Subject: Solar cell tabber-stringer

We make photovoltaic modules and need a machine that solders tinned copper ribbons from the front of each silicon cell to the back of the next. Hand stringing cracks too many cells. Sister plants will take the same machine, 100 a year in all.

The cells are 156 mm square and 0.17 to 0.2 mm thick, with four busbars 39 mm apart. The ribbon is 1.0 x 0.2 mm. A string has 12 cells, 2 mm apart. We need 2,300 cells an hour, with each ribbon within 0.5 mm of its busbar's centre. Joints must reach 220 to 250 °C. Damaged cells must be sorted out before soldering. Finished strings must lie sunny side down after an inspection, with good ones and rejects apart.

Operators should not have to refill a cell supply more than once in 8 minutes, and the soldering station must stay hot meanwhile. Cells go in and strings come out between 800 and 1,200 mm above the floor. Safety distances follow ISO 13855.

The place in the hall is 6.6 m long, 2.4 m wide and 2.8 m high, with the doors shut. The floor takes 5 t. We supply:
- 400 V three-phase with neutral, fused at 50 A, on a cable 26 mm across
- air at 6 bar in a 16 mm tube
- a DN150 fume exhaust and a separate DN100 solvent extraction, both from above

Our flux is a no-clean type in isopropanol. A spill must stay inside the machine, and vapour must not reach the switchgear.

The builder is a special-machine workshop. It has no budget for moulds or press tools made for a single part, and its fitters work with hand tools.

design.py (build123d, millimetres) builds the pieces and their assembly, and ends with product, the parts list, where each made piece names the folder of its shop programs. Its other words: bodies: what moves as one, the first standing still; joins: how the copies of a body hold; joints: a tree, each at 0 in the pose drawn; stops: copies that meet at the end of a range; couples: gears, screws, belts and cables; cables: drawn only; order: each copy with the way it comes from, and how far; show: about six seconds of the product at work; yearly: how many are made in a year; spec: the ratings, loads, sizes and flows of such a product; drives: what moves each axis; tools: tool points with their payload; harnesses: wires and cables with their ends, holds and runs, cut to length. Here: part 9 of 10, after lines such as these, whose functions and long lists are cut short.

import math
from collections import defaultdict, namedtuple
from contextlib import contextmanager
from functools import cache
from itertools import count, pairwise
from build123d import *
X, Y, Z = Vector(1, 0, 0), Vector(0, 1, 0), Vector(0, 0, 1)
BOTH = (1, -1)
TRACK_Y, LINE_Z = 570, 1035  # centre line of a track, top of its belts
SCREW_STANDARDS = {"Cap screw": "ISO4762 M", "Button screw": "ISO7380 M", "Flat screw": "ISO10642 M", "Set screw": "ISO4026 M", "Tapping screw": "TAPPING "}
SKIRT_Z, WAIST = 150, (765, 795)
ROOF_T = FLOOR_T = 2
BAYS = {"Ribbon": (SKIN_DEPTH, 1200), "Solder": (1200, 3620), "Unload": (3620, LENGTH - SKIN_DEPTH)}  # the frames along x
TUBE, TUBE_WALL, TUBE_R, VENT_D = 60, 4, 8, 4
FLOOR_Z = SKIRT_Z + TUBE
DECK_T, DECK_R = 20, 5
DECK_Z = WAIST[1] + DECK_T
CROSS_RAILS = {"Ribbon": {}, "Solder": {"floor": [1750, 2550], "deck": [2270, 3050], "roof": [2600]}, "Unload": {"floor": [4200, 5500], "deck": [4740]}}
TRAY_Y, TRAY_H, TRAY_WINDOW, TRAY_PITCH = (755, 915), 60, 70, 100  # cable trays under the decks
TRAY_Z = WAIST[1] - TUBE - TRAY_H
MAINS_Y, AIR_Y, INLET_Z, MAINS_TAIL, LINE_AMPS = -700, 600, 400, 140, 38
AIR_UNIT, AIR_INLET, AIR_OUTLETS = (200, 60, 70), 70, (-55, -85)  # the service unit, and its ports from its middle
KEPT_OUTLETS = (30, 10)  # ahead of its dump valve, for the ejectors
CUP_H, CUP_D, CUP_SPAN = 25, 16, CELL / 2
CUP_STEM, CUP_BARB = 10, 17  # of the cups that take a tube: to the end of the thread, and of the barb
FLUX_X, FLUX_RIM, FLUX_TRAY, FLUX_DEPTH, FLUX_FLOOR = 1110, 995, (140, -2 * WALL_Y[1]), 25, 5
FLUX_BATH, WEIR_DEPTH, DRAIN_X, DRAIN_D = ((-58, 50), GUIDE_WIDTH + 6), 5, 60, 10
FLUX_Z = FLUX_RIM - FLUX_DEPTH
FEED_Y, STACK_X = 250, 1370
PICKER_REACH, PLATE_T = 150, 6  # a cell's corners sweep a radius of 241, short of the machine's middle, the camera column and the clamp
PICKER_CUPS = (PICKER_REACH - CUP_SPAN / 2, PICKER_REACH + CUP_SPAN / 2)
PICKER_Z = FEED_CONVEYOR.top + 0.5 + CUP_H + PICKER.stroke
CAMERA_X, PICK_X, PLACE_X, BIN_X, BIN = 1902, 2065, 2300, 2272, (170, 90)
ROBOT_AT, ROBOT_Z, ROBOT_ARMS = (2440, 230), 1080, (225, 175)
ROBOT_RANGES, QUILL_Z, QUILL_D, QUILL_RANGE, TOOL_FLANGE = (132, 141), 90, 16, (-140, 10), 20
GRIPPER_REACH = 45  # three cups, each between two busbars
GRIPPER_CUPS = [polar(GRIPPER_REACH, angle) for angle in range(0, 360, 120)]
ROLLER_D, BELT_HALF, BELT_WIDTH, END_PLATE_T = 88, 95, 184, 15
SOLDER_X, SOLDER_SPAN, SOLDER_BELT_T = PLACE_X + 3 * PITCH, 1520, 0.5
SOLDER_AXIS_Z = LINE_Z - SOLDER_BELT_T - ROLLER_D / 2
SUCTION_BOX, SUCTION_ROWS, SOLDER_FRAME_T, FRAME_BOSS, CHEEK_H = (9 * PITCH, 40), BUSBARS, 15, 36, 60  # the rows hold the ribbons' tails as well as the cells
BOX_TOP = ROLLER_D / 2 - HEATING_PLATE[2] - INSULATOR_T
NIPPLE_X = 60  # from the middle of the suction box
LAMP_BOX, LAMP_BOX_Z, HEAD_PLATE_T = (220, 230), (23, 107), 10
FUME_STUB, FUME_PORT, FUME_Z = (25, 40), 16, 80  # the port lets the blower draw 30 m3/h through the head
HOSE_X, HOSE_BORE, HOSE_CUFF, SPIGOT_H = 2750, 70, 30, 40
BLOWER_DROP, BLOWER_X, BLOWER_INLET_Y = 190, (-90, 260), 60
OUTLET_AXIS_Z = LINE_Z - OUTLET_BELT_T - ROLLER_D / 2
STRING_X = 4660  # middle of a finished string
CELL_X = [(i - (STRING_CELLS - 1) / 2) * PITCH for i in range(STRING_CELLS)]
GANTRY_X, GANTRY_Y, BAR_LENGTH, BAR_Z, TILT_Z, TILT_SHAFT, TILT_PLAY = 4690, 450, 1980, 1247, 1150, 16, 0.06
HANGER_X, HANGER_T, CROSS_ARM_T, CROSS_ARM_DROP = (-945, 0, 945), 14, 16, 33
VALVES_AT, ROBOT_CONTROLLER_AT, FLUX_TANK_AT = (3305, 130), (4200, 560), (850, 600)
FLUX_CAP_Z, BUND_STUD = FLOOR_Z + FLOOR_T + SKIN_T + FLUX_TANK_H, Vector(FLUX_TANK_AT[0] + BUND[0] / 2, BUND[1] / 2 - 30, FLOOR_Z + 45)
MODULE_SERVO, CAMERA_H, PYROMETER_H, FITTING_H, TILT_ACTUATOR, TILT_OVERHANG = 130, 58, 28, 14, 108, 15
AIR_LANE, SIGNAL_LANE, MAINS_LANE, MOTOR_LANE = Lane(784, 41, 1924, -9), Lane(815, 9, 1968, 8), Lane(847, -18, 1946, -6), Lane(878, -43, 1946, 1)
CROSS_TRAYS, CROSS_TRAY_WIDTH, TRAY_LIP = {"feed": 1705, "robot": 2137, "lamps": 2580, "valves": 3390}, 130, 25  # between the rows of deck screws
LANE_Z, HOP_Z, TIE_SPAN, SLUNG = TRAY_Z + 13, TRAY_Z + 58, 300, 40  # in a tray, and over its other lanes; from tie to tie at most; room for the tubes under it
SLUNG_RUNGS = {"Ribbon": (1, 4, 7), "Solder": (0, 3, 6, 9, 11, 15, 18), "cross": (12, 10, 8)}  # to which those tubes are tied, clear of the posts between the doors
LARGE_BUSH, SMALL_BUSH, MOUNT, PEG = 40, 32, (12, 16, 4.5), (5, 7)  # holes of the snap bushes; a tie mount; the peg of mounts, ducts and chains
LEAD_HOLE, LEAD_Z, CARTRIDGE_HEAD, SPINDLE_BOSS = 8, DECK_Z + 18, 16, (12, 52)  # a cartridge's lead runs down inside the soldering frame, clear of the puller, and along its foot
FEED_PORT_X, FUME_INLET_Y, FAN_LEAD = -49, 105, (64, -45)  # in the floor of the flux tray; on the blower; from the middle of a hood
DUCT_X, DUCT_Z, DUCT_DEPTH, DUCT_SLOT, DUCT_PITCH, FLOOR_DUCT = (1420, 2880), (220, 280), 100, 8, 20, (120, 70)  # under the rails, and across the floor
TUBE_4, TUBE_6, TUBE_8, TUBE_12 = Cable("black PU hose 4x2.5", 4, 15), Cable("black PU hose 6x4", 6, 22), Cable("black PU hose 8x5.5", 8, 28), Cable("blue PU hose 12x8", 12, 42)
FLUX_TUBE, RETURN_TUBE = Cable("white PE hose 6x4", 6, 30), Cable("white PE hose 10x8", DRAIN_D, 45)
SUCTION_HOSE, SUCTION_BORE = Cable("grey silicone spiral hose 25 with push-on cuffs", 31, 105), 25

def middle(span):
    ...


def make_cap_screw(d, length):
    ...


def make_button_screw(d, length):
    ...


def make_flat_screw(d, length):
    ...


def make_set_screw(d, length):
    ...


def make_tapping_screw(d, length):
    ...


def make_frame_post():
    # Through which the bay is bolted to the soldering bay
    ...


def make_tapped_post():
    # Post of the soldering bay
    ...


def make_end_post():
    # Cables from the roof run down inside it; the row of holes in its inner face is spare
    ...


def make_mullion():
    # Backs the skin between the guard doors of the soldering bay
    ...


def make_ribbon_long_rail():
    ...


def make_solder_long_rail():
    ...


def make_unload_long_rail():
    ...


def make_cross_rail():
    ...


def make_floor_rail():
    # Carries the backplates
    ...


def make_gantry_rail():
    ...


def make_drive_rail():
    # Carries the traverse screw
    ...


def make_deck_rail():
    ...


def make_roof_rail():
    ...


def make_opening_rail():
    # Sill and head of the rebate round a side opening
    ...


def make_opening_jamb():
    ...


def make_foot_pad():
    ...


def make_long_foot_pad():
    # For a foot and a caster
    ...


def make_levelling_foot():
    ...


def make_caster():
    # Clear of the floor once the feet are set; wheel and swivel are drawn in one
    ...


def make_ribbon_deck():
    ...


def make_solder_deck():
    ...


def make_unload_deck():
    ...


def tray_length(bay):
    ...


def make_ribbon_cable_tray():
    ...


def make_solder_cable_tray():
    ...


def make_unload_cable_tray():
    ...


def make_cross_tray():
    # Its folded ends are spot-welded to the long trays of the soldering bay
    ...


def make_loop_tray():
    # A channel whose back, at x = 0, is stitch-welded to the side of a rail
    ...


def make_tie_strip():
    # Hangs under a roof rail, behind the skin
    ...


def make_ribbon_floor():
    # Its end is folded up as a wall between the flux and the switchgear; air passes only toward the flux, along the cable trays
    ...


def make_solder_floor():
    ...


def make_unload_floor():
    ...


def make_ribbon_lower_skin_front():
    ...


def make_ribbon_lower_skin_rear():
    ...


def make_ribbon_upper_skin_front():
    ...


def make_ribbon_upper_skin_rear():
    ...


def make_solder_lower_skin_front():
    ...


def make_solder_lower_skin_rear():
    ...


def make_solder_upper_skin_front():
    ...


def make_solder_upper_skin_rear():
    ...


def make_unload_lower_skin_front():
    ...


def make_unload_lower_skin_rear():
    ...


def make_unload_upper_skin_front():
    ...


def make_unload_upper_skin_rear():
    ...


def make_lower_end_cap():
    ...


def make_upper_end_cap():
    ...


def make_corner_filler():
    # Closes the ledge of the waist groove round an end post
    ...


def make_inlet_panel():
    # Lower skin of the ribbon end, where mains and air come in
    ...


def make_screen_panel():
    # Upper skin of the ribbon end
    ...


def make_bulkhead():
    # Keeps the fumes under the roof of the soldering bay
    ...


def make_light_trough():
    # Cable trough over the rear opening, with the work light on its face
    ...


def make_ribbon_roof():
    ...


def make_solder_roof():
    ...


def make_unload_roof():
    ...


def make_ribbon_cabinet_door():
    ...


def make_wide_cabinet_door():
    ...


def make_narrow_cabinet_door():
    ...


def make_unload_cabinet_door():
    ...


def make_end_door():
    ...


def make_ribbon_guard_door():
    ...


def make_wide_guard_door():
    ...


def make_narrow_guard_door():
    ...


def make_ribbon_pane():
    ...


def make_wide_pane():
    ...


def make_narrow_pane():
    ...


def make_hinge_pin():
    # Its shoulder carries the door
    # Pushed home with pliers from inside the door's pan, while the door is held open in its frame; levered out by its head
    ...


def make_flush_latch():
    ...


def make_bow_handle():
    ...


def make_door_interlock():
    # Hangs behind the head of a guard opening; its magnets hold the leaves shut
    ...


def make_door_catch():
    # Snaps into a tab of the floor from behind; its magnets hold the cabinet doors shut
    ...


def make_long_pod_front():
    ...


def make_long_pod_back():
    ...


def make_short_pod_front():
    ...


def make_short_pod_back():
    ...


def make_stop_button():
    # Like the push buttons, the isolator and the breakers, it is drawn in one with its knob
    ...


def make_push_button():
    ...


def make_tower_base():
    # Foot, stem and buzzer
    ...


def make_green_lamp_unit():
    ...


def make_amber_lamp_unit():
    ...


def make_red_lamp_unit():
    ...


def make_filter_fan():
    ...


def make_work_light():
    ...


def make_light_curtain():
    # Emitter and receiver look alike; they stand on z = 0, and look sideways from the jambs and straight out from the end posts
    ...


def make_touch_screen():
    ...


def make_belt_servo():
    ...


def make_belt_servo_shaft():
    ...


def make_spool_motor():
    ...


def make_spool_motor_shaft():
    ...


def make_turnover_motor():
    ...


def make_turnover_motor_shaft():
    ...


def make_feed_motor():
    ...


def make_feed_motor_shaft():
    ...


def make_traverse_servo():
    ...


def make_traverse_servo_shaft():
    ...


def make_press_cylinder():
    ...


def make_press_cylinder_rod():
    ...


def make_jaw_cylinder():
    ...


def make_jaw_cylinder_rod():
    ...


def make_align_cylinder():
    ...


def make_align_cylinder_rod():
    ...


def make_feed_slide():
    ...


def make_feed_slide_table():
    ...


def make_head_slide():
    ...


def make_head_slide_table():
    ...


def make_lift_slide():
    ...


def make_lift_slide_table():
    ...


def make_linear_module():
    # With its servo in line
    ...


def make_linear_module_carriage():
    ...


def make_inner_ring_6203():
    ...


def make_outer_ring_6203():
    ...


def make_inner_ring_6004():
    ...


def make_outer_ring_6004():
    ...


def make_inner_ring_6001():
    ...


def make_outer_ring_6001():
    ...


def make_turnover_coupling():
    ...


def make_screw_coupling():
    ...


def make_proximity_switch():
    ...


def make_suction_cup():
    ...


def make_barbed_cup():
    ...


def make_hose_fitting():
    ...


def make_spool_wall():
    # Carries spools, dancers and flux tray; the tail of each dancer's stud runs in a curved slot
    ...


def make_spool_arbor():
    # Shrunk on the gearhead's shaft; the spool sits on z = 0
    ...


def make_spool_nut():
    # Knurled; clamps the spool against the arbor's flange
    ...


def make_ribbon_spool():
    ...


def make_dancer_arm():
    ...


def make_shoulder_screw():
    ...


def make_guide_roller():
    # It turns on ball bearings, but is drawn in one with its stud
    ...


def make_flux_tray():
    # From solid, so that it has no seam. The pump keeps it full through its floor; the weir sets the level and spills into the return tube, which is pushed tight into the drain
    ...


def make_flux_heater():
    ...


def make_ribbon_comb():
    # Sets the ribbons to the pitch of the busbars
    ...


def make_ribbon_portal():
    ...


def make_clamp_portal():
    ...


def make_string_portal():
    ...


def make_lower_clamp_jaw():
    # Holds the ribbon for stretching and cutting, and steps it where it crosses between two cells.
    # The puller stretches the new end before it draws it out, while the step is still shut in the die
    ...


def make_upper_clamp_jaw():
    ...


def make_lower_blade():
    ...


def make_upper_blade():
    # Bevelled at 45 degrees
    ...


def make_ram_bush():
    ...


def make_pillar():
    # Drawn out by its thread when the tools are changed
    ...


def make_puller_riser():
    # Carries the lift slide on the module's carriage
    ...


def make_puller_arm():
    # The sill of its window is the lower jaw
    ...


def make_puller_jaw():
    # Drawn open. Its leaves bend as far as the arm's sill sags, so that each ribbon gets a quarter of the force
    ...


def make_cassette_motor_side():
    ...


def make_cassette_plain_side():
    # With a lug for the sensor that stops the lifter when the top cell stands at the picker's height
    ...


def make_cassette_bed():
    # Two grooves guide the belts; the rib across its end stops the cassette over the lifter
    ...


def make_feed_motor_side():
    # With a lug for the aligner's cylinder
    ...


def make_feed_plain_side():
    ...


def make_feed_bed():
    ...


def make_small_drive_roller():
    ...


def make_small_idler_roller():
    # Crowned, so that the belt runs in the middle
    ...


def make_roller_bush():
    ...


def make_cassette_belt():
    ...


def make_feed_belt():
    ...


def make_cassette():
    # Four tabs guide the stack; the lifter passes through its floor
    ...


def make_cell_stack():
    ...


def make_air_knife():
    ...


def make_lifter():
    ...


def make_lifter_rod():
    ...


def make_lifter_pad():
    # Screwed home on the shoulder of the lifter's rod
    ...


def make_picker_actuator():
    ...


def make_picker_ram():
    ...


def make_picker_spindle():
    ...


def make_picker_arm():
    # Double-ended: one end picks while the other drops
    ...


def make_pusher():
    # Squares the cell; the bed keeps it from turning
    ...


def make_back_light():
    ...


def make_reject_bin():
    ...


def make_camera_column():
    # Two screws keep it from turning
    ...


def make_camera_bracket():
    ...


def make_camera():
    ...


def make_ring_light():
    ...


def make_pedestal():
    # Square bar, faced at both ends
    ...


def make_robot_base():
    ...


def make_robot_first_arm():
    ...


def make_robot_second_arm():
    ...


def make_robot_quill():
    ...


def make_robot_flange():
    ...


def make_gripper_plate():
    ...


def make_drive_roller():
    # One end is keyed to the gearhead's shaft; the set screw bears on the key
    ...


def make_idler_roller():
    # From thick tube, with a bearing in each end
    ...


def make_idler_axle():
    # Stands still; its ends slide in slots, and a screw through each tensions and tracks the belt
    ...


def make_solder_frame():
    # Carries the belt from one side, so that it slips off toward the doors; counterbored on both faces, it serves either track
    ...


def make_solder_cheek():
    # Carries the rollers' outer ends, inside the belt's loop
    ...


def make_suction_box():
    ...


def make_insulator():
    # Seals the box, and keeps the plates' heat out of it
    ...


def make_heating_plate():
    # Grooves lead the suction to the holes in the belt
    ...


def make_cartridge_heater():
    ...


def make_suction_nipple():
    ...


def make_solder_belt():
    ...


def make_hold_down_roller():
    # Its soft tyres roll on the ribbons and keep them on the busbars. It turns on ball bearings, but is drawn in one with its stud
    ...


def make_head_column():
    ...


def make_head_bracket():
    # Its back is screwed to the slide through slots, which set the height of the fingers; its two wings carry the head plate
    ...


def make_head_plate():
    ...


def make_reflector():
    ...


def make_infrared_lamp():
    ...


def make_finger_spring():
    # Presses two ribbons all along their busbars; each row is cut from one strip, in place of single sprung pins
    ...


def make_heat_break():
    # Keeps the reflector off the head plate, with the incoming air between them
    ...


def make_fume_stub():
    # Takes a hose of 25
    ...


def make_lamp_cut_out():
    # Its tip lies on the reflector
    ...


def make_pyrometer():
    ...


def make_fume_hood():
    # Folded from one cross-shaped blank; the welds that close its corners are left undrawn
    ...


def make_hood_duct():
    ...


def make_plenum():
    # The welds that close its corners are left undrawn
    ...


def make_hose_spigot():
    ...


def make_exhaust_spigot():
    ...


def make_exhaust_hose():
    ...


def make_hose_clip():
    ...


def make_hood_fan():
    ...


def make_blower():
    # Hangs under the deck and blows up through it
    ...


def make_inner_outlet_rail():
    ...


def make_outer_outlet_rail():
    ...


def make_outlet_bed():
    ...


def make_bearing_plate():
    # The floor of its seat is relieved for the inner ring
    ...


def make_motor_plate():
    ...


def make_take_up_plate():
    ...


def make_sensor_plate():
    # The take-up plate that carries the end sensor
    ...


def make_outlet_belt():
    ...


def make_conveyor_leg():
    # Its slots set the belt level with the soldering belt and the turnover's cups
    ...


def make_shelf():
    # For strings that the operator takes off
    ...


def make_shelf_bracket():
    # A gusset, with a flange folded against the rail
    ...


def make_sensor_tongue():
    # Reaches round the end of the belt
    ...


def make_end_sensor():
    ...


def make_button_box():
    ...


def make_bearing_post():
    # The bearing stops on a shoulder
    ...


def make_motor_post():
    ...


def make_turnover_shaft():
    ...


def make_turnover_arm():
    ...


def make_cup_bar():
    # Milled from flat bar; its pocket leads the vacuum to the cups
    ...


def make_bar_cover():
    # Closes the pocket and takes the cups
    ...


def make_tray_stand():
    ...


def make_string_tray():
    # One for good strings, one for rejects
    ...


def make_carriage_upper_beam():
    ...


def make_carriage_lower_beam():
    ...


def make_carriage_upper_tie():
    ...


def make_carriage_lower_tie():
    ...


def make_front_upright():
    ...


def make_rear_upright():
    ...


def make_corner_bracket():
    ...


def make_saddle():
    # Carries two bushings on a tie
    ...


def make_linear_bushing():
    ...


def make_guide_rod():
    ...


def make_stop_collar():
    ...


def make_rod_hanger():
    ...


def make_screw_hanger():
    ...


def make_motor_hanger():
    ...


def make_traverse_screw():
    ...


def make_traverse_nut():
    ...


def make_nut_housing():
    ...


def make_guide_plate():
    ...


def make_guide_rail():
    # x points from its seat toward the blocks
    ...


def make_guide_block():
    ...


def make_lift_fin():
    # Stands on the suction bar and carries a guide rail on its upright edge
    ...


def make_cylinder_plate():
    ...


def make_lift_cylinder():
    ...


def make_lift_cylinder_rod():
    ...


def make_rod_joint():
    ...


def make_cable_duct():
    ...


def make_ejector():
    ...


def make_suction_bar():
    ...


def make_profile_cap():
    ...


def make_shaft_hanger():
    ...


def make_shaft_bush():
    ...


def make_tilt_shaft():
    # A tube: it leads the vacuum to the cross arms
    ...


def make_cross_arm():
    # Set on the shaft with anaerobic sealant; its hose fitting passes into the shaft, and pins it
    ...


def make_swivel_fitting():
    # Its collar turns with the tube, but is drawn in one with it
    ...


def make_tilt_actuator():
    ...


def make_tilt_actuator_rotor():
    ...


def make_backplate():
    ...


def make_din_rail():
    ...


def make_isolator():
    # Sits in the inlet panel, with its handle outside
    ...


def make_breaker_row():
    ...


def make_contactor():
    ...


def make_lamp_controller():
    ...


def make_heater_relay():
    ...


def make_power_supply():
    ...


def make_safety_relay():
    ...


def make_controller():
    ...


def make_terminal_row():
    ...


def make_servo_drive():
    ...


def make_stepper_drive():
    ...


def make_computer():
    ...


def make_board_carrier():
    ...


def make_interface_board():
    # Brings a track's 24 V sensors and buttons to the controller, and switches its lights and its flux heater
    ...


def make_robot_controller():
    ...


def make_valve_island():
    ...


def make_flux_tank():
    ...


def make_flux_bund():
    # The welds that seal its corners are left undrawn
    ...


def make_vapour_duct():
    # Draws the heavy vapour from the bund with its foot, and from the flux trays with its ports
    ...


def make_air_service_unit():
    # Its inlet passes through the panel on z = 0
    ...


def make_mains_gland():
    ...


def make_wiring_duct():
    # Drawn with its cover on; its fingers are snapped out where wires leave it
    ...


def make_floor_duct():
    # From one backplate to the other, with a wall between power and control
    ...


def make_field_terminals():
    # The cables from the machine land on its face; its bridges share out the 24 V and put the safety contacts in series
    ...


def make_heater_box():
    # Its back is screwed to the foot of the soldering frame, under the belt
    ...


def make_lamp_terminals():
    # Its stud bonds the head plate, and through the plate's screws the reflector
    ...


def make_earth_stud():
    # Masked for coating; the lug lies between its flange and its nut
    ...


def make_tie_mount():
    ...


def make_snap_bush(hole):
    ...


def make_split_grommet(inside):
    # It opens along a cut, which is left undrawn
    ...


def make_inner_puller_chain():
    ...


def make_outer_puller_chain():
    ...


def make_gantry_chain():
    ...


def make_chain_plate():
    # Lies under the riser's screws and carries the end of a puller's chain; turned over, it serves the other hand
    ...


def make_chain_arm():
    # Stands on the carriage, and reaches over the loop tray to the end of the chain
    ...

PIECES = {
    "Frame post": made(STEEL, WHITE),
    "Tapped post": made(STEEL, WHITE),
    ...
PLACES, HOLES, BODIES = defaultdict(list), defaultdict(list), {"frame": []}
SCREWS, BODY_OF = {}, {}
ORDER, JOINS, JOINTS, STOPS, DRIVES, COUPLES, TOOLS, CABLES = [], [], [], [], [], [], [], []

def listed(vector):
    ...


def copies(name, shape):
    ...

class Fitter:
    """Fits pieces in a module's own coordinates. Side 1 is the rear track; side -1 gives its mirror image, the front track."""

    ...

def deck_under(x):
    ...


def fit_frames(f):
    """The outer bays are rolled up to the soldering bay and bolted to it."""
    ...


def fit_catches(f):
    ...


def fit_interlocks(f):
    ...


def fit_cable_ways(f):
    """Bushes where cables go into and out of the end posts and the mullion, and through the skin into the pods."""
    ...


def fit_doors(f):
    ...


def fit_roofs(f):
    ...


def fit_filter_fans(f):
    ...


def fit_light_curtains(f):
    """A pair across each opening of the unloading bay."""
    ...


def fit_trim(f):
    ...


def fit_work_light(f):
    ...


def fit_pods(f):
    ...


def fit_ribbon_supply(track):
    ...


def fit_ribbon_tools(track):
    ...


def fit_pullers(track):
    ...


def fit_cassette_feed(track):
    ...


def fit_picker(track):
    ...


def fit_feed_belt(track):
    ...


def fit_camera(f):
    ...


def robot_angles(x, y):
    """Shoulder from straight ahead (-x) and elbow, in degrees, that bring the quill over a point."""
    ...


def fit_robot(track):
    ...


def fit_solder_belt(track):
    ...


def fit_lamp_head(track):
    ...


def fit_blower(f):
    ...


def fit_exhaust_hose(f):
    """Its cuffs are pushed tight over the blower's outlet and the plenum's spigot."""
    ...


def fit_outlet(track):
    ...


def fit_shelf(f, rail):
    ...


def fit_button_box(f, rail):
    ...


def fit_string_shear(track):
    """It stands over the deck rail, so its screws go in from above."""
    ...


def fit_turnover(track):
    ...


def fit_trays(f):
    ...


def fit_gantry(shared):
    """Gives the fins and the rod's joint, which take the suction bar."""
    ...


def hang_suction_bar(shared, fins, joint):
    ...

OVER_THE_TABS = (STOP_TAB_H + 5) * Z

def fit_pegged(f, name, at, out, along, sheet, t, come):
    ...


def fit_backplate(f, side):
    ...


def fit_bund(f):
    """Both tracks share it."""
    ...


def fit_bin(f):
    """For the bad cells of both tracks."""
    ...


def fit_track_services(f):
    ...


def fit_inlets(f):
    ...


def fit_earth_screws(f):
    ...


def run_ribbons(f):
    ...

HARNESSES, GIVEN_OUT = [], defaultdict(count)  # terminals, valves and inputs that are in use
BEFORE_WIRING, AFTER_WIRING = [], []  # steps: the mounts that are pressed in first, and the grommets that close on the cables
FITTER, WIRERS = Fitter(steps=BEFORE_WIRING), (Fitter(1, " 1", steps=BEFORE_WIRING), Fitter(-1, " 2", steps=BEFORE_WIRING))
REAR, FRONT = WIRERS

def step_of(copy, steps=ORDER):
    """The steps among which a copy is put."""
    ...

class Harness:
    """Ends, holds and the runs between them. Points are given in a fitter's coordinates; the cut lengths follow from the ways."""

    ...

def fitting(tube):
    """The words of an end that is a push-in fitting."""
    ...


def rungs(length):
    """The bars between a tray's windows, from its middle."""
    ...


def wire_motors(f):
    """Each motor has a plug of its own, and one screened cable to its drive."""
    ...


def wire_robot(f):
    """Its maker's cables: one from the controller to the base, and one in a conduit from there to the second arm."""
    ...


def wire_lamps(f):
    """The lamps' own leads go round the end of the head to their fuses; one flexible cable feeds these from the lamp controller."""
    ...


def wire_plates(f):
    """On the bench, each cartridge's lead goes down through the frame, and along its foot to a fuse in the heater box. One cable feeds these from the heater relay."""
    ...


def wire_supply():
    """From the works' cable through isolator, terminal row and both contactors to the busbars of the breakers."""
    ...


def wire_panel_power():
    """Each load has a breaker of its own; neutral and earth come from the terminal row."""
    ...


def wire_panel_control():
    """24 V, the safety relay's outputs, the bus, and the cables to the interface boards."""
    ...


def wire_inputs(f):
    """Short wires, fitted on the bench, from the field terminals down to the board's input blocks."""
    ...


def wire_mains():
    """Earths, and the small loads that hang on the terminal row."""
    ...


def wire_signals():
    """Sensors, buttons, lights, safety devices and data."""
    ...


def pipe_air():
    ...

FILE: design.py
def pipe_supply():
    """Two tubes from the service unit to each island, slung under the rear trays: the one for its ejectors is never dumped."""
    h, outlets, level = Harness("Air supply"), iter([*AIR_OUTLETS, *KEPT_OUTLETS]), TRAY_Z - 15
    x, y = CROSS_TRAYS["valves"] + MOTOR_LANE.across, AIR_LANE.y
    along = [h.tie(REAR, bay + " cable tray", (middle(BAYS[bay]) + rungs(tray_length(bay))[i], y, TRAY_Z), -Z, X) for bay in ("Ribbon", "Solder") for i in SLUNG_RUNGS[bay]]
    crossing = [h.tie(REAR, "Cross tray", (x, rungs(2 * TRAY_Y[0])[i], TRAY_Z), -Z, Y) for i in SLUNG_RUNGS["cross"]]
    foot = h.at(REAR, along[0]).X - 110
    riser = h.branch(REAR, (foot, y, level - 110), Z)
    h.run(REAR, riser, (foot, y, level), *along, (x, y, level), *crossing, bend=80)
    for name, u in (("valve supply", -70), ("ejector supply", -120)):
        for f, tie in zip(WIRERS, crossing[1:]):
            at, v = Vector(VALVES_AT[0] + u, VALVES_AT[1], DECK_Z), next(outlets)
            f.hole(deck_under(at.X), at, -Z, 25, DECK_T)
            port = h.end(f, name, "Valve island", "fitting", at, -Z, **fitting(TUBE_12))
            h.run(REAR, port, (at.X, at.Y * f.side, level - 10), (x, h.at(REAR, tie).Y - 90, level - 4), tie, bend=70)
            outlet = h.unit_end("outlet for " + port, "Air service unit-1", "fitting", (v, 0, -AIR_UNIT[2] - 18 * (v in AIR_OUTLETS)), -Z, **({"rim": TUBE_12.d} if v in AIR_OUTLETS else fitting(TUBE_12)))
            h.run(REAR, outlet, (foot, h.at(REAR, outlet).Y, INLET_Z), riser)
            h.cable(TUBE_12, port, outlet)


def pipe_cups(f):
    """Short tubes from the picker's spindle and the robot's flange to their cups."""
    x, top = STACK_X + PICKER_REACH, PICKER_Z + CUP_BARB
    for s in BOTH:
        for i, r in enumerate(PICKER_CUPS):
            h, level = Harness(f"Picker tube {2 * (s < 0) + i + 1} of track{f.track}", "@picker" + f.track), top + 17 + 10 * i
            cup = h.end(f, "cup", "Barbed cup", "fitting", (x + s * r, FEED_Y, top), Z)
            h.single(f, TUBE_4, cup, (x + s * r, FEED_Y, level), h.end(f, "spindle", "Picker spindle", "fitting", (x + s * SPINDLE_BOSS[0] / 2, FEED_Y, level), s * X, socket=(0, 0, TUBE_4.d)))
    hub = Vector(PICK_X, FEED_Y, ROBOT_Z + QUILL_Z - TOOL_FLANGE)
    for i, way in enumerate(-Vector(at).normalized() for at in GRIPPER_CUPS):
        h, tip, port = Harness(f"Gripper tube {i + 1} of track{f.track}"), hub + way * GRIPPER_REACH + Z * (CUP_BARB - PLATE_T), hub + way * 16 + 12 * Z
        h.single(f, TUBE_4, h.end(f, "cup", "Barbed cup", "fitting", tip, Z), tip + 19 * Z, port + 18 * Z, h.end(f, "flange", "Robot flange", "fitting", port, Z))


def pipe_tilt_cups():
    """A loop from the fitting of each cross arm to each of its cups."""
    f = FITTER.at((STRING_X, GANTRY_Y, TILT_Z))
    for i, x in enumerate(CELL_X):
        for s, name in zip(BOTH, ("rear", "front")):
            h = Harness(f"Cup loop {i + 1} {name}", "@suction bar")
            cup, middle_fitting = h.end(f, "cup", "Barbed cup", "fitting", (x, s * CUP_SPAN / 2, CUP_BARB - CROSS_ARM_DROP), Z), h.end(f, "fitting", "Hose fitting", "fitting", (x, 2.5 * s, 14 + FITTING_H), Z)
            h.single(f, TUBE_4, cup, (x, 56 * s, 24), (x, 34 * s, 54), (x, 2.5 * s, 54), middle_fitting, bend=20)

def pipe_flux_and_suction(f):
    cap, floor = Vector(*FLUX_TANK_AT, FLUX_CAP_Z), Vector(FLUX_X, TRACK_Y, FLUX_Z)
    for name, tube, u, port, deck in (("Flux feed", FLUX_TUBE, FEED_PORT_X, 4, (FEED_PORT_X, 0)), ("Flux return", RETURN_TUBE, DRAIN_X, 22, (0, 50))):
        h, (x, y, _) = Harness(name + f.track), floor + Vector(deck)
        tray, tank = h.end(f, "tray", "Flux tray", "fitting", floor + u * X, -Z, rim=tube.d), h.end(f, "tank", "Flux tank", "fitting", cap + port * X, Z, **fitting(tube))
        h.single(f, tube, tray, h.grommet(f, x, y), (x, y, HOP_Z - 10), cap + Vector(port, 0, 100), tank)
    level, inner = WAIST[1] - BLOWER_DROP, TRACK_Y - BELT_HALF - SOLDER_FRAME_T - 30
    h, at, y = Harness("Suction hose" + f.track), Vector(SOLDER_X + NIPPLE_X, inner, SOLDER_AXIS_Z + BOX_TOP - SUCTION_BOX[1] / 2), inner - 120
    inlet = Vector(HOSE_X + BLOWER_X[0], BLOWER_INLET_Y, level)
    h.single(f, SUCTION_HOSE, h.end(f, "box", "Suction nipple", "fitting", at, -Y, rim=SUCTION_BORE), (at.X, y, at.Z), h.grommet(f, at.X + 30, y), (at.X + 30, y, level), (inlet.X - 108, y, level), inlet - 108 * X,
             h.end(f, "blower", "Blower", "fitting", inlet, -X, rim=SUCTION_BORE))
    h, at, x = Harness("Fume hose" + f.track), Vector(SOLDER_X + LAMP_BOX[0] / 2 + FUME_STUB[1], TRACK_Y, LINE_Z + FUME_Z), CROSS_RAILS["Solder"]["deck"][1] - TUBE - 5
    inlet, y = Vector(HOSE_X - BLOWER_X[0], FUME_INLET_Y, level), inner - 130
    h.single(f, SUCTION_HOSE, h.end(f, "head", "Fume stub", "fitting", at, X, rim=SUCTION_BORE), at + 112 * X, (x + 15, y, at.Z + 20), h.grommet(f, x, y), (x, y, level + 70), (x - 20, inlet.Y, level),
             h.end(f, "blower", "Blower", "fitting", inlet, X, rim=SUCTION_BORE))


# ---- The order of assembly
SHARED, TRACKS = Fitter(), (Fitter(1, " 1"), Fitter(-1, " 2"))
fit_frames(SHARED)
fit_bund(SHARED)
for fit in (fit_ribbon_supply, fit_cassette_feed, fit_ribbon_tools, fit_solder_belt, fit_pullers):
    for each in TRACKS:
        fit(each)
fit_bin(SHARED)
for fit in (fit_feed_belt, fit_picker, fit_camera, fit_robot, fit_lamp_head, fit_string_shear):
    for each in TRACKS:
        fit(each)
FINS, ROD_JOINT = fit_gantry(SHARED)
fit_trays(SHARED)
for each in TRACKS:
    outer_rail = fit_outlet(each)
    fit_turnover(each)
    (fit_button_box if each.side > 0 else fit_shelf)(each.at((0, TRACK_Y + BELT_HALF, OUTLET_AXIS_Z)), outer_rail)
    fit_track_services(each)
hang_suction_bar(SHARED, FINS, ROD_JOINT)
fit_blower(SHARED)
fit_pegged(SHARED, "Floor duct", (middle(DUCT_X), 0, FLOOR_Z + FLOOR_T), Z, Y, "Solder floor-1", FLOOR_T, [OVER_THE_TABS + PEG[1] * Z, 1700 * Y])
for each in (-1, 1):
    fit_backplate(SHARED, each)
fit_inlets(SHARED)
fit_earth_screws(TRACKS[1])
fit_light_curtains(SHARED)
fit_trim(SHARED)
fit_catches(SHARED)
fit_interlocks(SHARED)
for each in TRACKS:
    fit_cable_ways(each)
LAST_BEFORE_WIRING = ORDER[-1]["put"][0]
fit_work_light(SHARED)
fit_pods(SHARED)
fit_doors(SHARED)
fit_filter_fans(SHARED)
fit_roofs(SHARED)
fit_exhaust_hose(SHARED)
for run in (run_ribbons, wire_motors, wire_robot, wire_lamps, wire_plates, wire_inputs, pipe_cups, pipe_flux_and_suction):
    for each in WIRERS:
        run(each)
for run in (wire_supply, wire_panel_power, wire_panel_control, wire_mains, wire_signals, pipe_supply, pipe_air, pipe_tilt_cups):
    run()
WIRING = [entry for harness in HARNESSES for entry in harness.entries()]
_, WIRING_STEP = step_of(LAST_BEFORE_WIRING)
ORDER[WIRING_STEP:WIRING_STEP + 1] = [*BEFORE_WIRING, ORDER[WIRING_STEP], *AFTER_WIRING]

if __name__ == "__main__":
    assembly = Compound(children=[
        *copies("Frame post", make_frame_post()),  # Frame post
        *copies("Tapped post", make_tapped_post()),  # Tapped post
        *copies("End post", make_end_post()),  # End post
        *copies("Mullion", make_mullion()),  # Mullion
        *copies("Ribbon long rail", make_ribbon_long_rail()),  # Ribbon long rail
        *copies("Solder long rail", make_solder_long_rail()),  # Solder long rail
        *copies("Unload long rail", make_unload_long_rail()),  # Unload long rail
        *copies("Cross rail", make_cross_rail()),  # Cross rail
        *copies("Floor rail", make_floor_rail()),  # Floor rail
        *copies("Gantry rail", make_gantry_rail()),  # Gantry rail
        *copies("Drive rail", make_drive_rail()),  # Drive rail
        *copies("Deck rail", make_deck_rail()),  # Deck rail
        *copies("Roof rail", make_roof_rail()),  # Roof rail
        *copies("Opening rail", make_opening_rail()),  # Opening rail
        *copies("Opening jamb", make_opening_jamb()),  # Opening jamb
        *copies("Foot pad", make_foot_pad()),  # Foot pad
        *copies("Long foot pad", make_long_foot_pad()),  # Long foot pad
        *copies("Levelling foot", make_levelling_foot()),  # Levelling foot
        *copies("Caster", make_caster()),  # Caster
        *copies("Ribbon deck", make_ribbon_deck()),  # Ribbon deck
        *copies("Solder deck", make_solder_deck()),  # Solder deck
        *copies("Unload deck", make_unload_deck()),  # Unload deck
        *copies("Ribbon cable tray", make_ribbon_cable_tray()),  # Ribbon cable tray
        *copies("Solder cable tray", make_solder_cable_tray()),  # Solder cable tray
        *copies("Unload cable tray", make_unload_cable_tray()),  # Unload cable tray
        *copies("Ribbon floor", make_ribbon_floor()),  # Ribbon floor
        *copies("Solder floor", make_solder_floor()),  # Solder floor
        *copies("Unload floor", make_unload_floor()),  # Unload floor
        *copies("Ribbon lower skin front", make_ribbon_lower_skin_front()),  # Ribbon lower skin front
        *copies("Ribbon lower skin rear", make_ribbon_lower_skin_rear()),  # Ribbon lower skin rear
        *copies("Ribbon upper skin front", make_ribbon_upper_skin_front()),  # Ribbon upper skin front
        *copies("Ribbon upper skin rear", make_ribbon_upper_skin_rear()),  # Ribbon upper skin rear
        *copies("Solder lower skin front", make_solder_lower_skin_front()),  # Solder lower skin front
        *copies("Solder lower skin rear", make_solder_lower_skin_rear()),  # Solder lower skin rear
        *copies("Solder upper skin front", make_solder_upper_skin_front()),  # Solder upper skin front
        *copies("Solder upper skin rear", make_solder_upper_skin_rear()),  # Solder upper skin rear
        *copies("Unload lower skin front", make_unload_lower_skin_front()),  # Unload lower skin front
        *copies("Unload lower skin rear", make_unload_lower_skin_rear()),  # Unload lower skin rear
        *copies("Unload upper skin front", make_unload_upper_skin_front()),  # Unload upper skin front
        *copies("Unload upper skin rear", make_unload_upper_skin_rear()),  # Unload upper skin rear
        *copies("Lower end cap", make_lower_end_cap()),  # Lower end cap
        *copies("Upper end cap", make_upper_end_cap()),  # Upper end cap
        *copies("Corner filler", make_corner_filler()),  # Corner filler
        *copies("Inlet panel", make_inlet_panel()),  # Inlet panel
        *copies("Screen panel", make_screen_panel()),  # Screen panel
        *copies("Bulkhead", make_bulkhead()),  # Bulkhead
        *copies("Light trough", make_light_trough()),  # Light trough
        *copies("Ribbon roof", make_ribbon_roof()),  # Ribbon roof
        *copies("Solder roof", make_solder_roof()),  # Solder roof
        *copies("Unload roof", make_unload_roof()),  # Unload roof
        *copies("Ribbon cabinet door", make_ribbon_cabinet_door()),  # Ribbon cabinet door
        *copies("Wide cabinet door", make_wide_cabinet_door()),  # Wide cabinet door
        *copies("Narrow cabinet door", make_narrow_cabinet_door()),  # Narrow cabinet door
        *copies("Unload cabinet door", make_unload_cabinet_door()),  # Unload cabinet door
        *copies("End door", make_end_door()),  # End door
        *copies("Ribbon guard door", make_ribbon_guard_door()),  # Ribbon guard door
        *copies("Wide guard door", make_wide_guard_door()),  # Wide guard door
        *copies("Narrow guard door", make_narrow_guard_door()),  # Narrow guard door
        *copies("Ribbon pane", make_ribbon_pane()),  # Ribbon pane
        *copies("Wide pane", make_wide_pane()),  # Wide pane
        *copies("Narrow pane", make_narrow_pane()),  # Narrow pane
        *copies("Hinge pin", make_hinge_pin()),  # Hinge pin
        *copies("Flush latch", make_flush_latch()),  # Flush latch
        *copies("Bow handle", make_bow_handle()),  # Bow handle
        *copies("Door interlock", make_door_interlock()),  # Door interlock
        *copies("Door catch", make_door_catch()),  # Door catch
        *copies("Long pod front", make_long_pod_front()),  # Long pod front
        *copies("Long pod back", make_long_pod_back()),  # Long pod back
        *copies("Short pod front", make_short_pod_front()),  # Short pod front
        *copies("Short pod back", make_short_pod_back()),  # Short pod back
        *copies("Stop button", make_stop_button()),  # Stop button
        *copies("Push button", make_push_button()),  # Push button
        *copies("Tower base", make_tower_base()),  # Tower base
        *copies("Green lamp unit", make_green_lamp_unit()),  # Green lamp unit
        *copies("Amber lamp unit", make_amber_lamp_unit()),  # Amber lamp unit
        *copies("Red lamp unit", make_red_lamp_unit()),  # Red lamp unit
        *copies("Filter fan", make_filter_fan()),  # Filter fan
        *copies("Work light", make_work_light()),  # Work light
        *copies("Light curtain", make_light_curtain()),  # Light curtain
        *copies("Touch screen", make_touch_screen()),  # Touch screen
        *copies("Belt servo", make_belt_servo()),  # Belt servo
        *copies("Belt servo shaft", make_belt_servo_shaft()),  # Belt servo shaft
        *copies("Spool motor", make_spool_motor()),  # Spool motor
        *copies("Spool motor shaft", make_spool_motor_shaft()),  # Spool motor shaft
        *copies("Turnover motor", make_turnover_motor()),  # Turnover motor
        *copies("Turnover motor shaft", make_turnover_motor_shaft()),  # Turnover motor shaft
        *copies("Feed motor", make_feed_motor()),  # Feed motor
        *copies("Feed motor shaft", make_feed_motor_shaft()),  # Feed motor shaft
        *copies("Traverse servo", make_traverse_servo()),  # Traverse servo
        *copies("Traverse servo shaft", make_traverse_servo_shaft()),  # Traverse servo shaft
        *copies("Press cylinder", make_press_cylinder()),  # Press cylinder
        *copies("Press cylinder rod", make_press_cylinder_rod()),  # Press cylinder rod
        *copies("Jaw cylinder", make_jaw_cylinder()),  # Jaw cylinder
        *copies("Jaw cylinder rod", make_jaw_cylinder_rod()),  # Jaw cylinder rod
        *copies("Align cylinder", make_align_cylinder()),  # Align cylinder
        *copies("Align cylinder rod", make_align_cylinder_rod()),  # Align cylinder rod
        *copies("Lift slide", make_lift_slide()),  # Lift slide
        *copies("Lift slide table", make_lift_slide_table()),  # Lift slide table
        *copies("Feed slide", make_feed_slide()),  # Feed slide
        *copies("Feed slide table", make_feed_slide_table()),  # Feed slide table
        *copies("Head slide", make_head_slide()),  # Head slide
        *copies("Head slide table", make_head_slide_table()),  # Head slide table
        *copies("Linear module", make_linear_module()),  # Linear module
        *copies("Linear module carriage", make_linear_module_carriage()),  # Linear module carriage
        *copies("Inner ring 6203", make_inner_ring_6203()),  # Inner ring 6203
        *copies("Outer ring 6203", make_outer_ring_6203()),  # Outer ring 6203
        *copies("Inner ring 6004", make_inner_ring_6004()),  # Inner ring 6004
        *copies("Outer ring 6004", make_outer_ring_6004()),  # Outer ring 6004
        *copies("Inner ring 6001", make_inner_ring_6001()),  # Inner ring 6001
        *copies("Outer ring 6001", make_outer_ring_6001()),  # Outer ring 6001
        *copies("Turnover coupling", make_turnover_coupling()),  # Turnover coupling
        *copies("Screw coupling", make_screw_coupling()),  # Screw coupling
        *copies("Proximity switch", make_proximity_switch()),  # Proximity switch
        *copies("Suction cup", make_suction_cup()),  # Suction cup
        *copies("Barbed cup", make_barbed_cup()),  # Barbed cup
        *copies("Hose fitting", make_hose_fitting()),  # Hose fitting
        *copies("Spool wall", make_spool_wall()),  # Spool wall
        *copies("Spool arbor", make_spool_arbor()),  # Spool arbor
        *copies("Spool nut", make_spool_nut()),  # Spool nut
        *copies("Ribbon spool", make_ribbon_spool()),  # Ribbon spool
        *copies("Dancer arm", make_dancer_arm()),  # Dancer arm
        *copies("Shoulder screw", make_shoulder_screw()),  # Shoulder screw
        *copies("Guide roller", make_guide_roller()),  # Guide roller
        *copies("Flux tray", make_flux_tray()),  # Flux tray
        *copies("Flux heater", make_flux_heater()),  # Flux heater
        *copies("Ribbon comb", make_ribbon_comb()),  # Ribbon comb
        *copies("Ribbon portal", make_ribbon_portal()),  # Ribbon portal
        *copies("Clamp portal", make_clamp_portal()),  # Clamp portal
        *copies("String portal", make_string_portal()),  # String portal
        *copies("Lower clamp jaw", make_lower_clamp_jaw()),  # Lower clamp jaw
        *copies("Upper clamp jaw", make_upper_clamp_jaw()),  # Upper clamp jaw
        *copies("Lower blade", make_lower_blade()),  # Lower blade
        *copies("Upper blade", make_upper_blade()),  # Upper blade
        *copies("Pillar", make_pillar()),  # Pillar
        *copies("Ram bush", make_ram_bush()),  # Ram bush
        *copies("Puller riser", make_puller_riser()),  # Puller riser
        *copies("Puller arm", make_puller_arm()),  # Puller arm
        *copies("Puller jaw", make_puller_jaw()),  # Puller jaw
        *copies("Cassette motor side", make_cassette_motor_side()),  # Cassette motor side
        *copies("Cassette plain side", make_cassette_plain_side()),  # Cassette plain side
        *copies("Cassette bed", make_cassette_bed()),  # Cassette bed
        *copies("Feed motor side", make_feed_motor_side()),  # Feed motor side
        *copies("Feed plain side", make_feed_plain_side()),  # Feed plain side
        *copies("Feed bed", make_feed_bed()),  # Feed bed
        *copies("Small drive roller", make_small_drive_roller()),  # Small drive roller
        *copies("Small idler roller", make_small_idler_roller()),  # Small idler roller
        *copies("Roller bush", make_roller_bush()),  # Roller bush
        *copies("Cassette belt", make_cassette_belt()),  # Cassette belt
        *copies("Feed belt", make_feed_belt()),  # Feed belt
        *copies("Cassette", make_cassette()),  # Cassette
        *copies("Cell stack", make_cell_stack()),  # Cell stack
        *copies("Air knife", make_air_knife()),  # Air knife
        *copies("Lifter", make_lifter()),  # Lifter
        *copies("Lifter rod", make_lifter_rod()),  # Lifter rod
        *copies("Lifter pad", make_lifter_pad()),  # Lifter pad
        *copies("Picker actuator", make_picker_actuator()),  # Picker actuator
        *copies("Picker ram", make_picker_ram()),  # Picker ram
        *copies("Picker spindle", make_picker_spindle()),  # Picker spindle
        *copies("Picker arm", make_picker_arm()),  # Picker arm
        *copies("Pusher", make_pusher()),  # Pusher
        *copies("Back light", make_back_light()),  # Back light
        *copies("Reject bin", make_reject_bin()),  # Reject bin
        *copies("Camera column", make_camera_column()),  # Camera column
        *copies("Camera bracket", make_camera_bracket()),  # Camera bracket
        *copies("Camera", make_camera()),  # Camera
        *copies("Ring light", make_ring_light()),  # Ring light
        *copies("Pedestal", make_pedestal()),  # Pedestal
        *copies("Robot base", make_robot_base()),  # Robot base
        *copies("Robot first arm", make_robot_first_arm()),  # Robot first arm
        *copies("Robot second arm", make_robot_second_arm()),  # Robot second arm
        *copies("Robot quill", make_robot_quill()),  # Robot quill
        *copies("Robot flange", make_robot_flange()),  # Robot flange
        *copies("Gripper plate", make_gripper_plate()),  # Gripper plate
        *copies("Drive roller", make_drive_roller()),  # Drive roller
        *copies("Idler roller", make_idler_roller()),  # Idler roller
        *copies("Idler axle", make_idler_axle()),  # Idler axle
        *copies("Solder frame", make_solder_frame()),  # Solder frame
        *copies("Solder cheek", make_solder_cheek()),  # Solder cheek
        *copies("Suction box", make_suction_box()),  # Suction box
        *copies("Insulator", make_insulator()),  # Insulator
        *copies("Heating plate", make_heating_plate()),  # Heating plate
        *copies("Cartridge heater", make_cartridge_heater()),  # Cartridge heater
        *copies("Suction nipple", make_suction_nipple()),  # Suction nipple
        *copies("Solder belt", make_solder_belt()),  # Solder belt
        *copies("Hold down roller", make_hold_down_roller()),  # Hold down roller
        *copies("Head column", make_head_column()),  # Head column
        *copies("Head bracket", make_head_bracket()),  # Head bracket
        *copies("Head plate", make_head_plate()),  # Head plate
        *copies("Reflector", make_reflector()),  # Reflector
        *copies("Infrared lamp", make_infrared_lamp()),  # Infrared lamp
        *copies("Finger spring", make_finger_spring()),  # Finger spring
        *copies("Heat break", make_heat_break()),  # Heat break
        *copies("Fume stub", make_fume_stub()),  # Fume stub
        *copies("Lamp cut-out", make_lamp_cut_out()),  # Lamp cut-out
        *copies("Pyrometer", make_pyrometer()),  # Pyrometer
        *copies("Fume hood", make_fume_hood()),  # Fume hood
        *copies("Hood duct", make_hood_duct()),  # Hood duct
        *copies("Plenum", make_plenum()),  # Plenum
        *copies("Hose spigot", make_hose_spigot()),  # Hose spigot
        *copies("Exhaust spigot", make_exhaust_spigot()),  # Exhaust spigot
        *copies("Exhaust hose", make_exhaust_hose()),  # Exhaust hose
        *copies("Hose clip", make_hose_clip()),  # Hose clip
        *copies("Hood fan", make_hood_fan()),  # Hood fan
        *copies("Blower", make_blower()),  # Blower
        *copies("Inner outlet rail", make_inner_outlet_rail()),  # Inner outlet rail
        *copies("Outer outlet rail", make_outer_outlet_rail()),  # Outer outlet rail
        *copies("Outlet bed", make_outlet_bed()),  # Outlet bed
        *copies("Bearing plate", make_bearing_plate()),  # Bearing plate
        *copies("Motor plate", make_motor_plate()),  # Motor plate
        *copies("Take up plate", make_take_up_plate()),  # Take up plate
        *copies("Sensor plate", make_sensor_plate()),  # Sensor plate
        *copies("Outlet belt", make_outlet_belt()),  # Outlet belt
        *copies("Conveyor leg", make_conveyor_leg()),  # Conveyor leg
        *copies("Shelf", make_shelf()),  # Shelf
        *copies("Shelf bracket", make_shelf_bracket()),  # Shelf bracket
        *copies("Sensor tongue", make_sensor_tongue()),  # Sensor tongue
        *copies("End sensor", make_end_sensor()),  # End sensor
        *copies("Button box", make_button_box()),  # Button box
        *copies("Bearing post", make_bearing_post()),  # Bearing post
        *copies("Motor post", make_motor_post()),  # Motor post
        *copies("Turnover shaft", make_turnover_shaft()),  # Turnover shaft
        *copies("Turnover arm", make_turnover_arm()),  # Turnover arm
        *copies("Cup bar", make_cup_bar()),  # Cup bar
        *copies("Bar cover", make_bar_cover()),  # Bar cover
        *copies("Tray stand", make_tray_stand()),  # Tray stand
        *copies("String tray", make_string_tray()),  # String tray
        *copies("Carriage upper beam", make_carriage_upper_beam()),  # Carriage upper beam
        *copies("Carriage lower beam", make_carriage_lower_beam()),  # Carriage lower beam
        *copies("Carriage upper tie", make_carriage_upper_tie()),  # Carriage upper tie
        *copies("Carriage lower tie", make_carriage_lower_tie()),  # Carriage lower tie
        *copies("Front upright", make_front_upright()),  # Front upright
        *copies("Rear upright", make_rear_upright()),  # Rear upright
        *copies("Corner bracket", make_corner_bracket()),  # Corner bracket
        *copies("Saddle", make_saddle()),  # Saddle
        *copies("Linear bushing", make_linear_bushing()),  # Linear bushing
        *copies("Guide rod", make_guide_rod()),  # Guide rod
        *copies("Stop collar", make_stop_collar()),  # Stop collar
        *copies("Rod hanger", make_rod_hanger()),  # Rod hanger
        *copies("Screw hanger", make_screw_hanger()),  # Screw hanger
        *copies("Motor hanger", make_motor_hanger()),  # Motor hanger
        *copies("Traverse screw", make_traverse_screw()),  # Traverse screw
        *copies("Traverse nut", make_traverse_nut()),  # Traverse nut
        *copies("Nut housing", make_nut_housing()),  # Nut housing
        *copies("Guide plate", make_guide_plate()),  # Guide plate
        *copies("Guide rail", make_guide_rail()),  # Guide rail
        *copies("Guide block", make_guide_block()),  # Guide block
        *copies("Lift fin", make_lift_fin()),  # Lift fin
        *copies("Cylinder plate", make_cylinder_plate()),  # Cylinder plate
        *copies("Lift cylinder", make_lift_cylinder()),  # Lift cylinder
        *copies("Lift cylinder rod", make_lift_cylinder_rod()),  # Lift cylinder rod
        *copies("Rod joint", make_rod_joint()),  # Rod joint
        *copies("Cable duct", make_cable_duct()),  # Cable duct
        *copies("Ejector", make_ejector()),  # Ejector
        *copies("Suction bar", make_suction_bar()),  # Suction bar
        *copies("Profile cap", make_profile_cap()),  # Profile cap
        *copies("Shaft hanger", make_shaft_hanger()),  # Shaft hanger
        *copies("Shaft bush", make_shaft_bush()),  # Shaft bush
        *copies("Tilt shaft", make_tilt_shaft()),  # Tilt shaft
        *copies("Cross arm", make_cross_arm()),  # Cross arm
        *copies("Swivel fitting", make_swivel_fitting()),  # Swivel fitting
        *copies("Tilt actuator", make_tilt_actuator()),  # Tilt actuator
        *copies("Tilt actuator rotor", make_tilt_actuator_rotor()),  # Tilt actuator rotor
        *copies("Cross tray", make_cross_tray()),  # Cross tray
        *copies("Loop tray", make_loop_tray()),  # Loop tray
        *copies("Tie strip", make_tie_strip()),  # Tie strip
        *copies("Chain plate", make_chain_plate()),  # Chain plate
        *copies("Chain arm", make_chain_arm()),  # Chain arm
        *copies("Inner puller chain", make_inner_puller_chain()),  # Inner puller chain
        *copies("Outer puller chain", make_outer_puller_chain()),  # Outer puller chain
        *copies("Gantry chain", make_gantry_chain()),  # Gantry chain
        *copies("Wiring duct", make_wiring_duct()),  # Wiring duct
        *copies("Floor duct", make_floor_duct()),  # Floor duct
        *copies("Field terminals", make_field_terminals()),  # Field terminals
        *copies("Heater box", make_heater_box()),  # Heater box
        *copies("Lamp terminals", make_lamp_terminals()),  # Lamp terminals

        *copies("Earth stud", make_earth_stud()),  # Earth stud
        *copies("Tie mount", make_tie_mount()),  # Tie mount
        *copies("Snap bush 32", make_snap_bush(32)),  # Snap bush 32
        *copies("Snap bush 40", make_snap_bush(40)),  # Snap bush 40
        *copies("Split grommet 4", make_split_grommet(4)),  # Split grommet 4
        *copies("Split grommet 6", make_split_grommet(6)),  # Split grommet 6
        *copies("Split grommet 8", make_split_grommet(8)),  # Split grommet 8
        *copies("Split grommet 10", make_split_grommet(10)),  # Split grommet 10
        *copies("Split grommet 12", make_split_grommet(12)),  # Split grommet 12
        *copies("Split grommet 14", make_split_grommet(14)),  # Split grommet 14
        *copies("Split grommet 17", make_split_grommet(17)),  # Split grommet 17
        *copies("Split grommet 25", make_split_grommet(25)),  # Split grommet 25
        *copies("Split grommet 30", make_split_grommet(30)),  # Split grommet 30
        *copies("Backplate", make_backplate()),  # Backplate
        *copies("DIN rail", make_din_rail()),  # DIN rail
        *copies("Isolator", make_isolator()),  # Isolator
        *copies("Breaker row", make_breaker_row()),  # Breaker row
        *copies("Contactor", make_contactor()),  # Contactor
        *copies("Lamp controller", make_lamp_controller()),  # Lamp controller
        *copies("Heater relay", make_heater_relay()),  # Heater relay
        *copies("Power supply", make_power_supply()),  # Power supply
        *copies("Safety relay", make_safety_relay()),  # Safety relay
        *copies("Controller", make_controller()),  # Controller
        *copies("Terminal row", make_terminal_row()),  # Terminal row
        *copies("Servo drive", make_servo_drive()),  # Servo drive
        *copies("Stepper drive", make_stepper_drive()),  # Stepper drive
        *copies("Computer", make_computer()),  # Computer
        *copies("Board carrier", make_board_carrier()),  # Board carrier
        *copies("Interface board", make_interface_board()),  # Interface board
        *copies("Robot controller", make_robot_controller()),  # Robot controller
        *copies("Valve island", make_valve_island()),  # Valve island
        *copies("Flux tank", make_flux_tank()),  # Flux tank
        *copies("Flux bund", make_flux_bund()),  # Flux bund
        *copies("Vapour duct", make_vapour_duct()),  # Vapour duct
        *copies("Air service unit", make_air_service_unit()),  # Air service unit
        *copies("Mains gland", make_mains_gland()),  # Mains gland
        *copies("Button screw M4x8", make_button_screw(4, 8)),  # Button screw M4x8
        *copies("Button screw M5x8", make_button_screw(5, 8)),  # Button screw M5x8
        *copies("Button screw M6x12", make_button_screw(6, 12)),  # Button screw M6x12
        *copies("Cap screw M4x10", make_cap_screw(4, 10)),  # Cap screw M4x10
        *copies("Cap screw M4x12", make_cap_screw(4, 12)),  # Cap screw M4x12
        *copies("Cap screw M4x16", make_cap_screw(4, 16)),  # Cap screw M4x16
        *copies("Cap screw M4x20", make_cap_screw(4, 20)),  # Cap screw M4x20
        *copies("Cap screw M5x16", make_cap_screw(5, 16)),  # Cap screw M5x16
        *copies("Cap screw M5x20", make_cap_screw(5, 20)),  # Cap screw M5x20
        *copies("Cap screw M5x25", make_cap_screw(5, 25)),  # Cap screw M5x25
        *copies("Cap screw M5x30", make_cap_screw(5, 30)),  # Cap screw M5x30
        *copies("Cap screw M6x16", make_cap_screw(6, 16)),  # Cap screw M6x16
        *copies("Cap screw M6x20", make_cap_screw(6, 20)),  # Cap screw M6x20
        *copies("Cap screw M6x25", make_cap_screw(6, 25)),  # Cap screw M6x25
        *copies("Cap screw M6x30", make_cap_screw(6, 30)),  # Cap screw M6x30
        *copies("Cap screw M6x35", make_cap_screw(6, 35)),  # Cap screw M6x35
        *copies("Cap screw M6x40", make_cap_screw(6, 40)),  # Cap screw M6x40
        *copies("Cap screw M6x45", make_cap_screw(6, 45)),  # Cap screw M6x45
        *copies("Cap screw M6x50", make_cap_screw(6, 50)),  # Cap screw M6x50
        *copies("Cap screw M8x16", make_cap_screw(8, 16)),  # Cap screw M8x16
        *copies("Cap screw M8x20", make_cap_screw(8, 20)),  # Cap screw M8x20
        *copies("Cap screw M8x25", make_cap_screw(8, 25)),  # Cap screw M8x25
        *copies("Cap screw M8x30", make_cap_screw(8, 30)),  # Cap screw M8x30
        *copies("Cap screw M8x35", make_cap_screw(8, 35)),  # Cap screw M8x35
        *copies("Cap screw M8x45", make_cap_screw(8, 45)),  # Cap screw M8x45
        *copies("Cap screw M10x35", make_cap_screw(10, 35)),  # Cap screw M10x35
        *copies("Flat screw M4x10", make_flat_screw(4, 10)),  # Flat screw M4x10
        *copies("Set screw M4x8", make_set_screw(4, 8)),  # Set screw M4x8
        *copies("Set screw M6x8", make_set_screw(6, 8)),  # Set screw M6x8
        *copies("Set screw M6x30", make_set_screw(6, 30)),  # Set screw M6x30
        *copies("Tapping screw 4.2x9.5", make_tapping_screw(4.2, 9.5)),  # Tapping screw 4.2x9.5
    ])


def piece_entry(name):
    if name in SCREWS:
        kind, d, length = SCREWS[name]
        return {"bought": f"{SCREW_STANDARDS[kind]}{d}x{length}"}
    entry = PIECES[name]
    if "bought" not in entry:
        return {"folder": name.lower().replace(" ", "_"), **entry}
    threads = entry.get("threads", []) + [{"male": False, "d": h.d, "pitch": h.pitch, "from": h.at, "to": listed(Vector(h.at) + Vector(h.along) * h.depth)}
                                          for h in HOLES[name] if h.kind == "tap"]
    return {**entry, "threads": threads} if threads else entry


def both_tracks(moves):
    return {track.named(joint): round(value, 1) for track in TRACKS for joint, value in moves.items()}


def roller_turn(length, d):
    return math.degrees(2 * length / d)


SHOULDER, ELBOW = (there - here for there, here in zip(robot_angles(PLACE_X, TRACK_Y), robot_angles(PICK_X, FEED_Y)))
CUPS_Z = ROBOT_Z + QUILL_Z - TOOL_FLANGE - PLATE_T - CUP_H
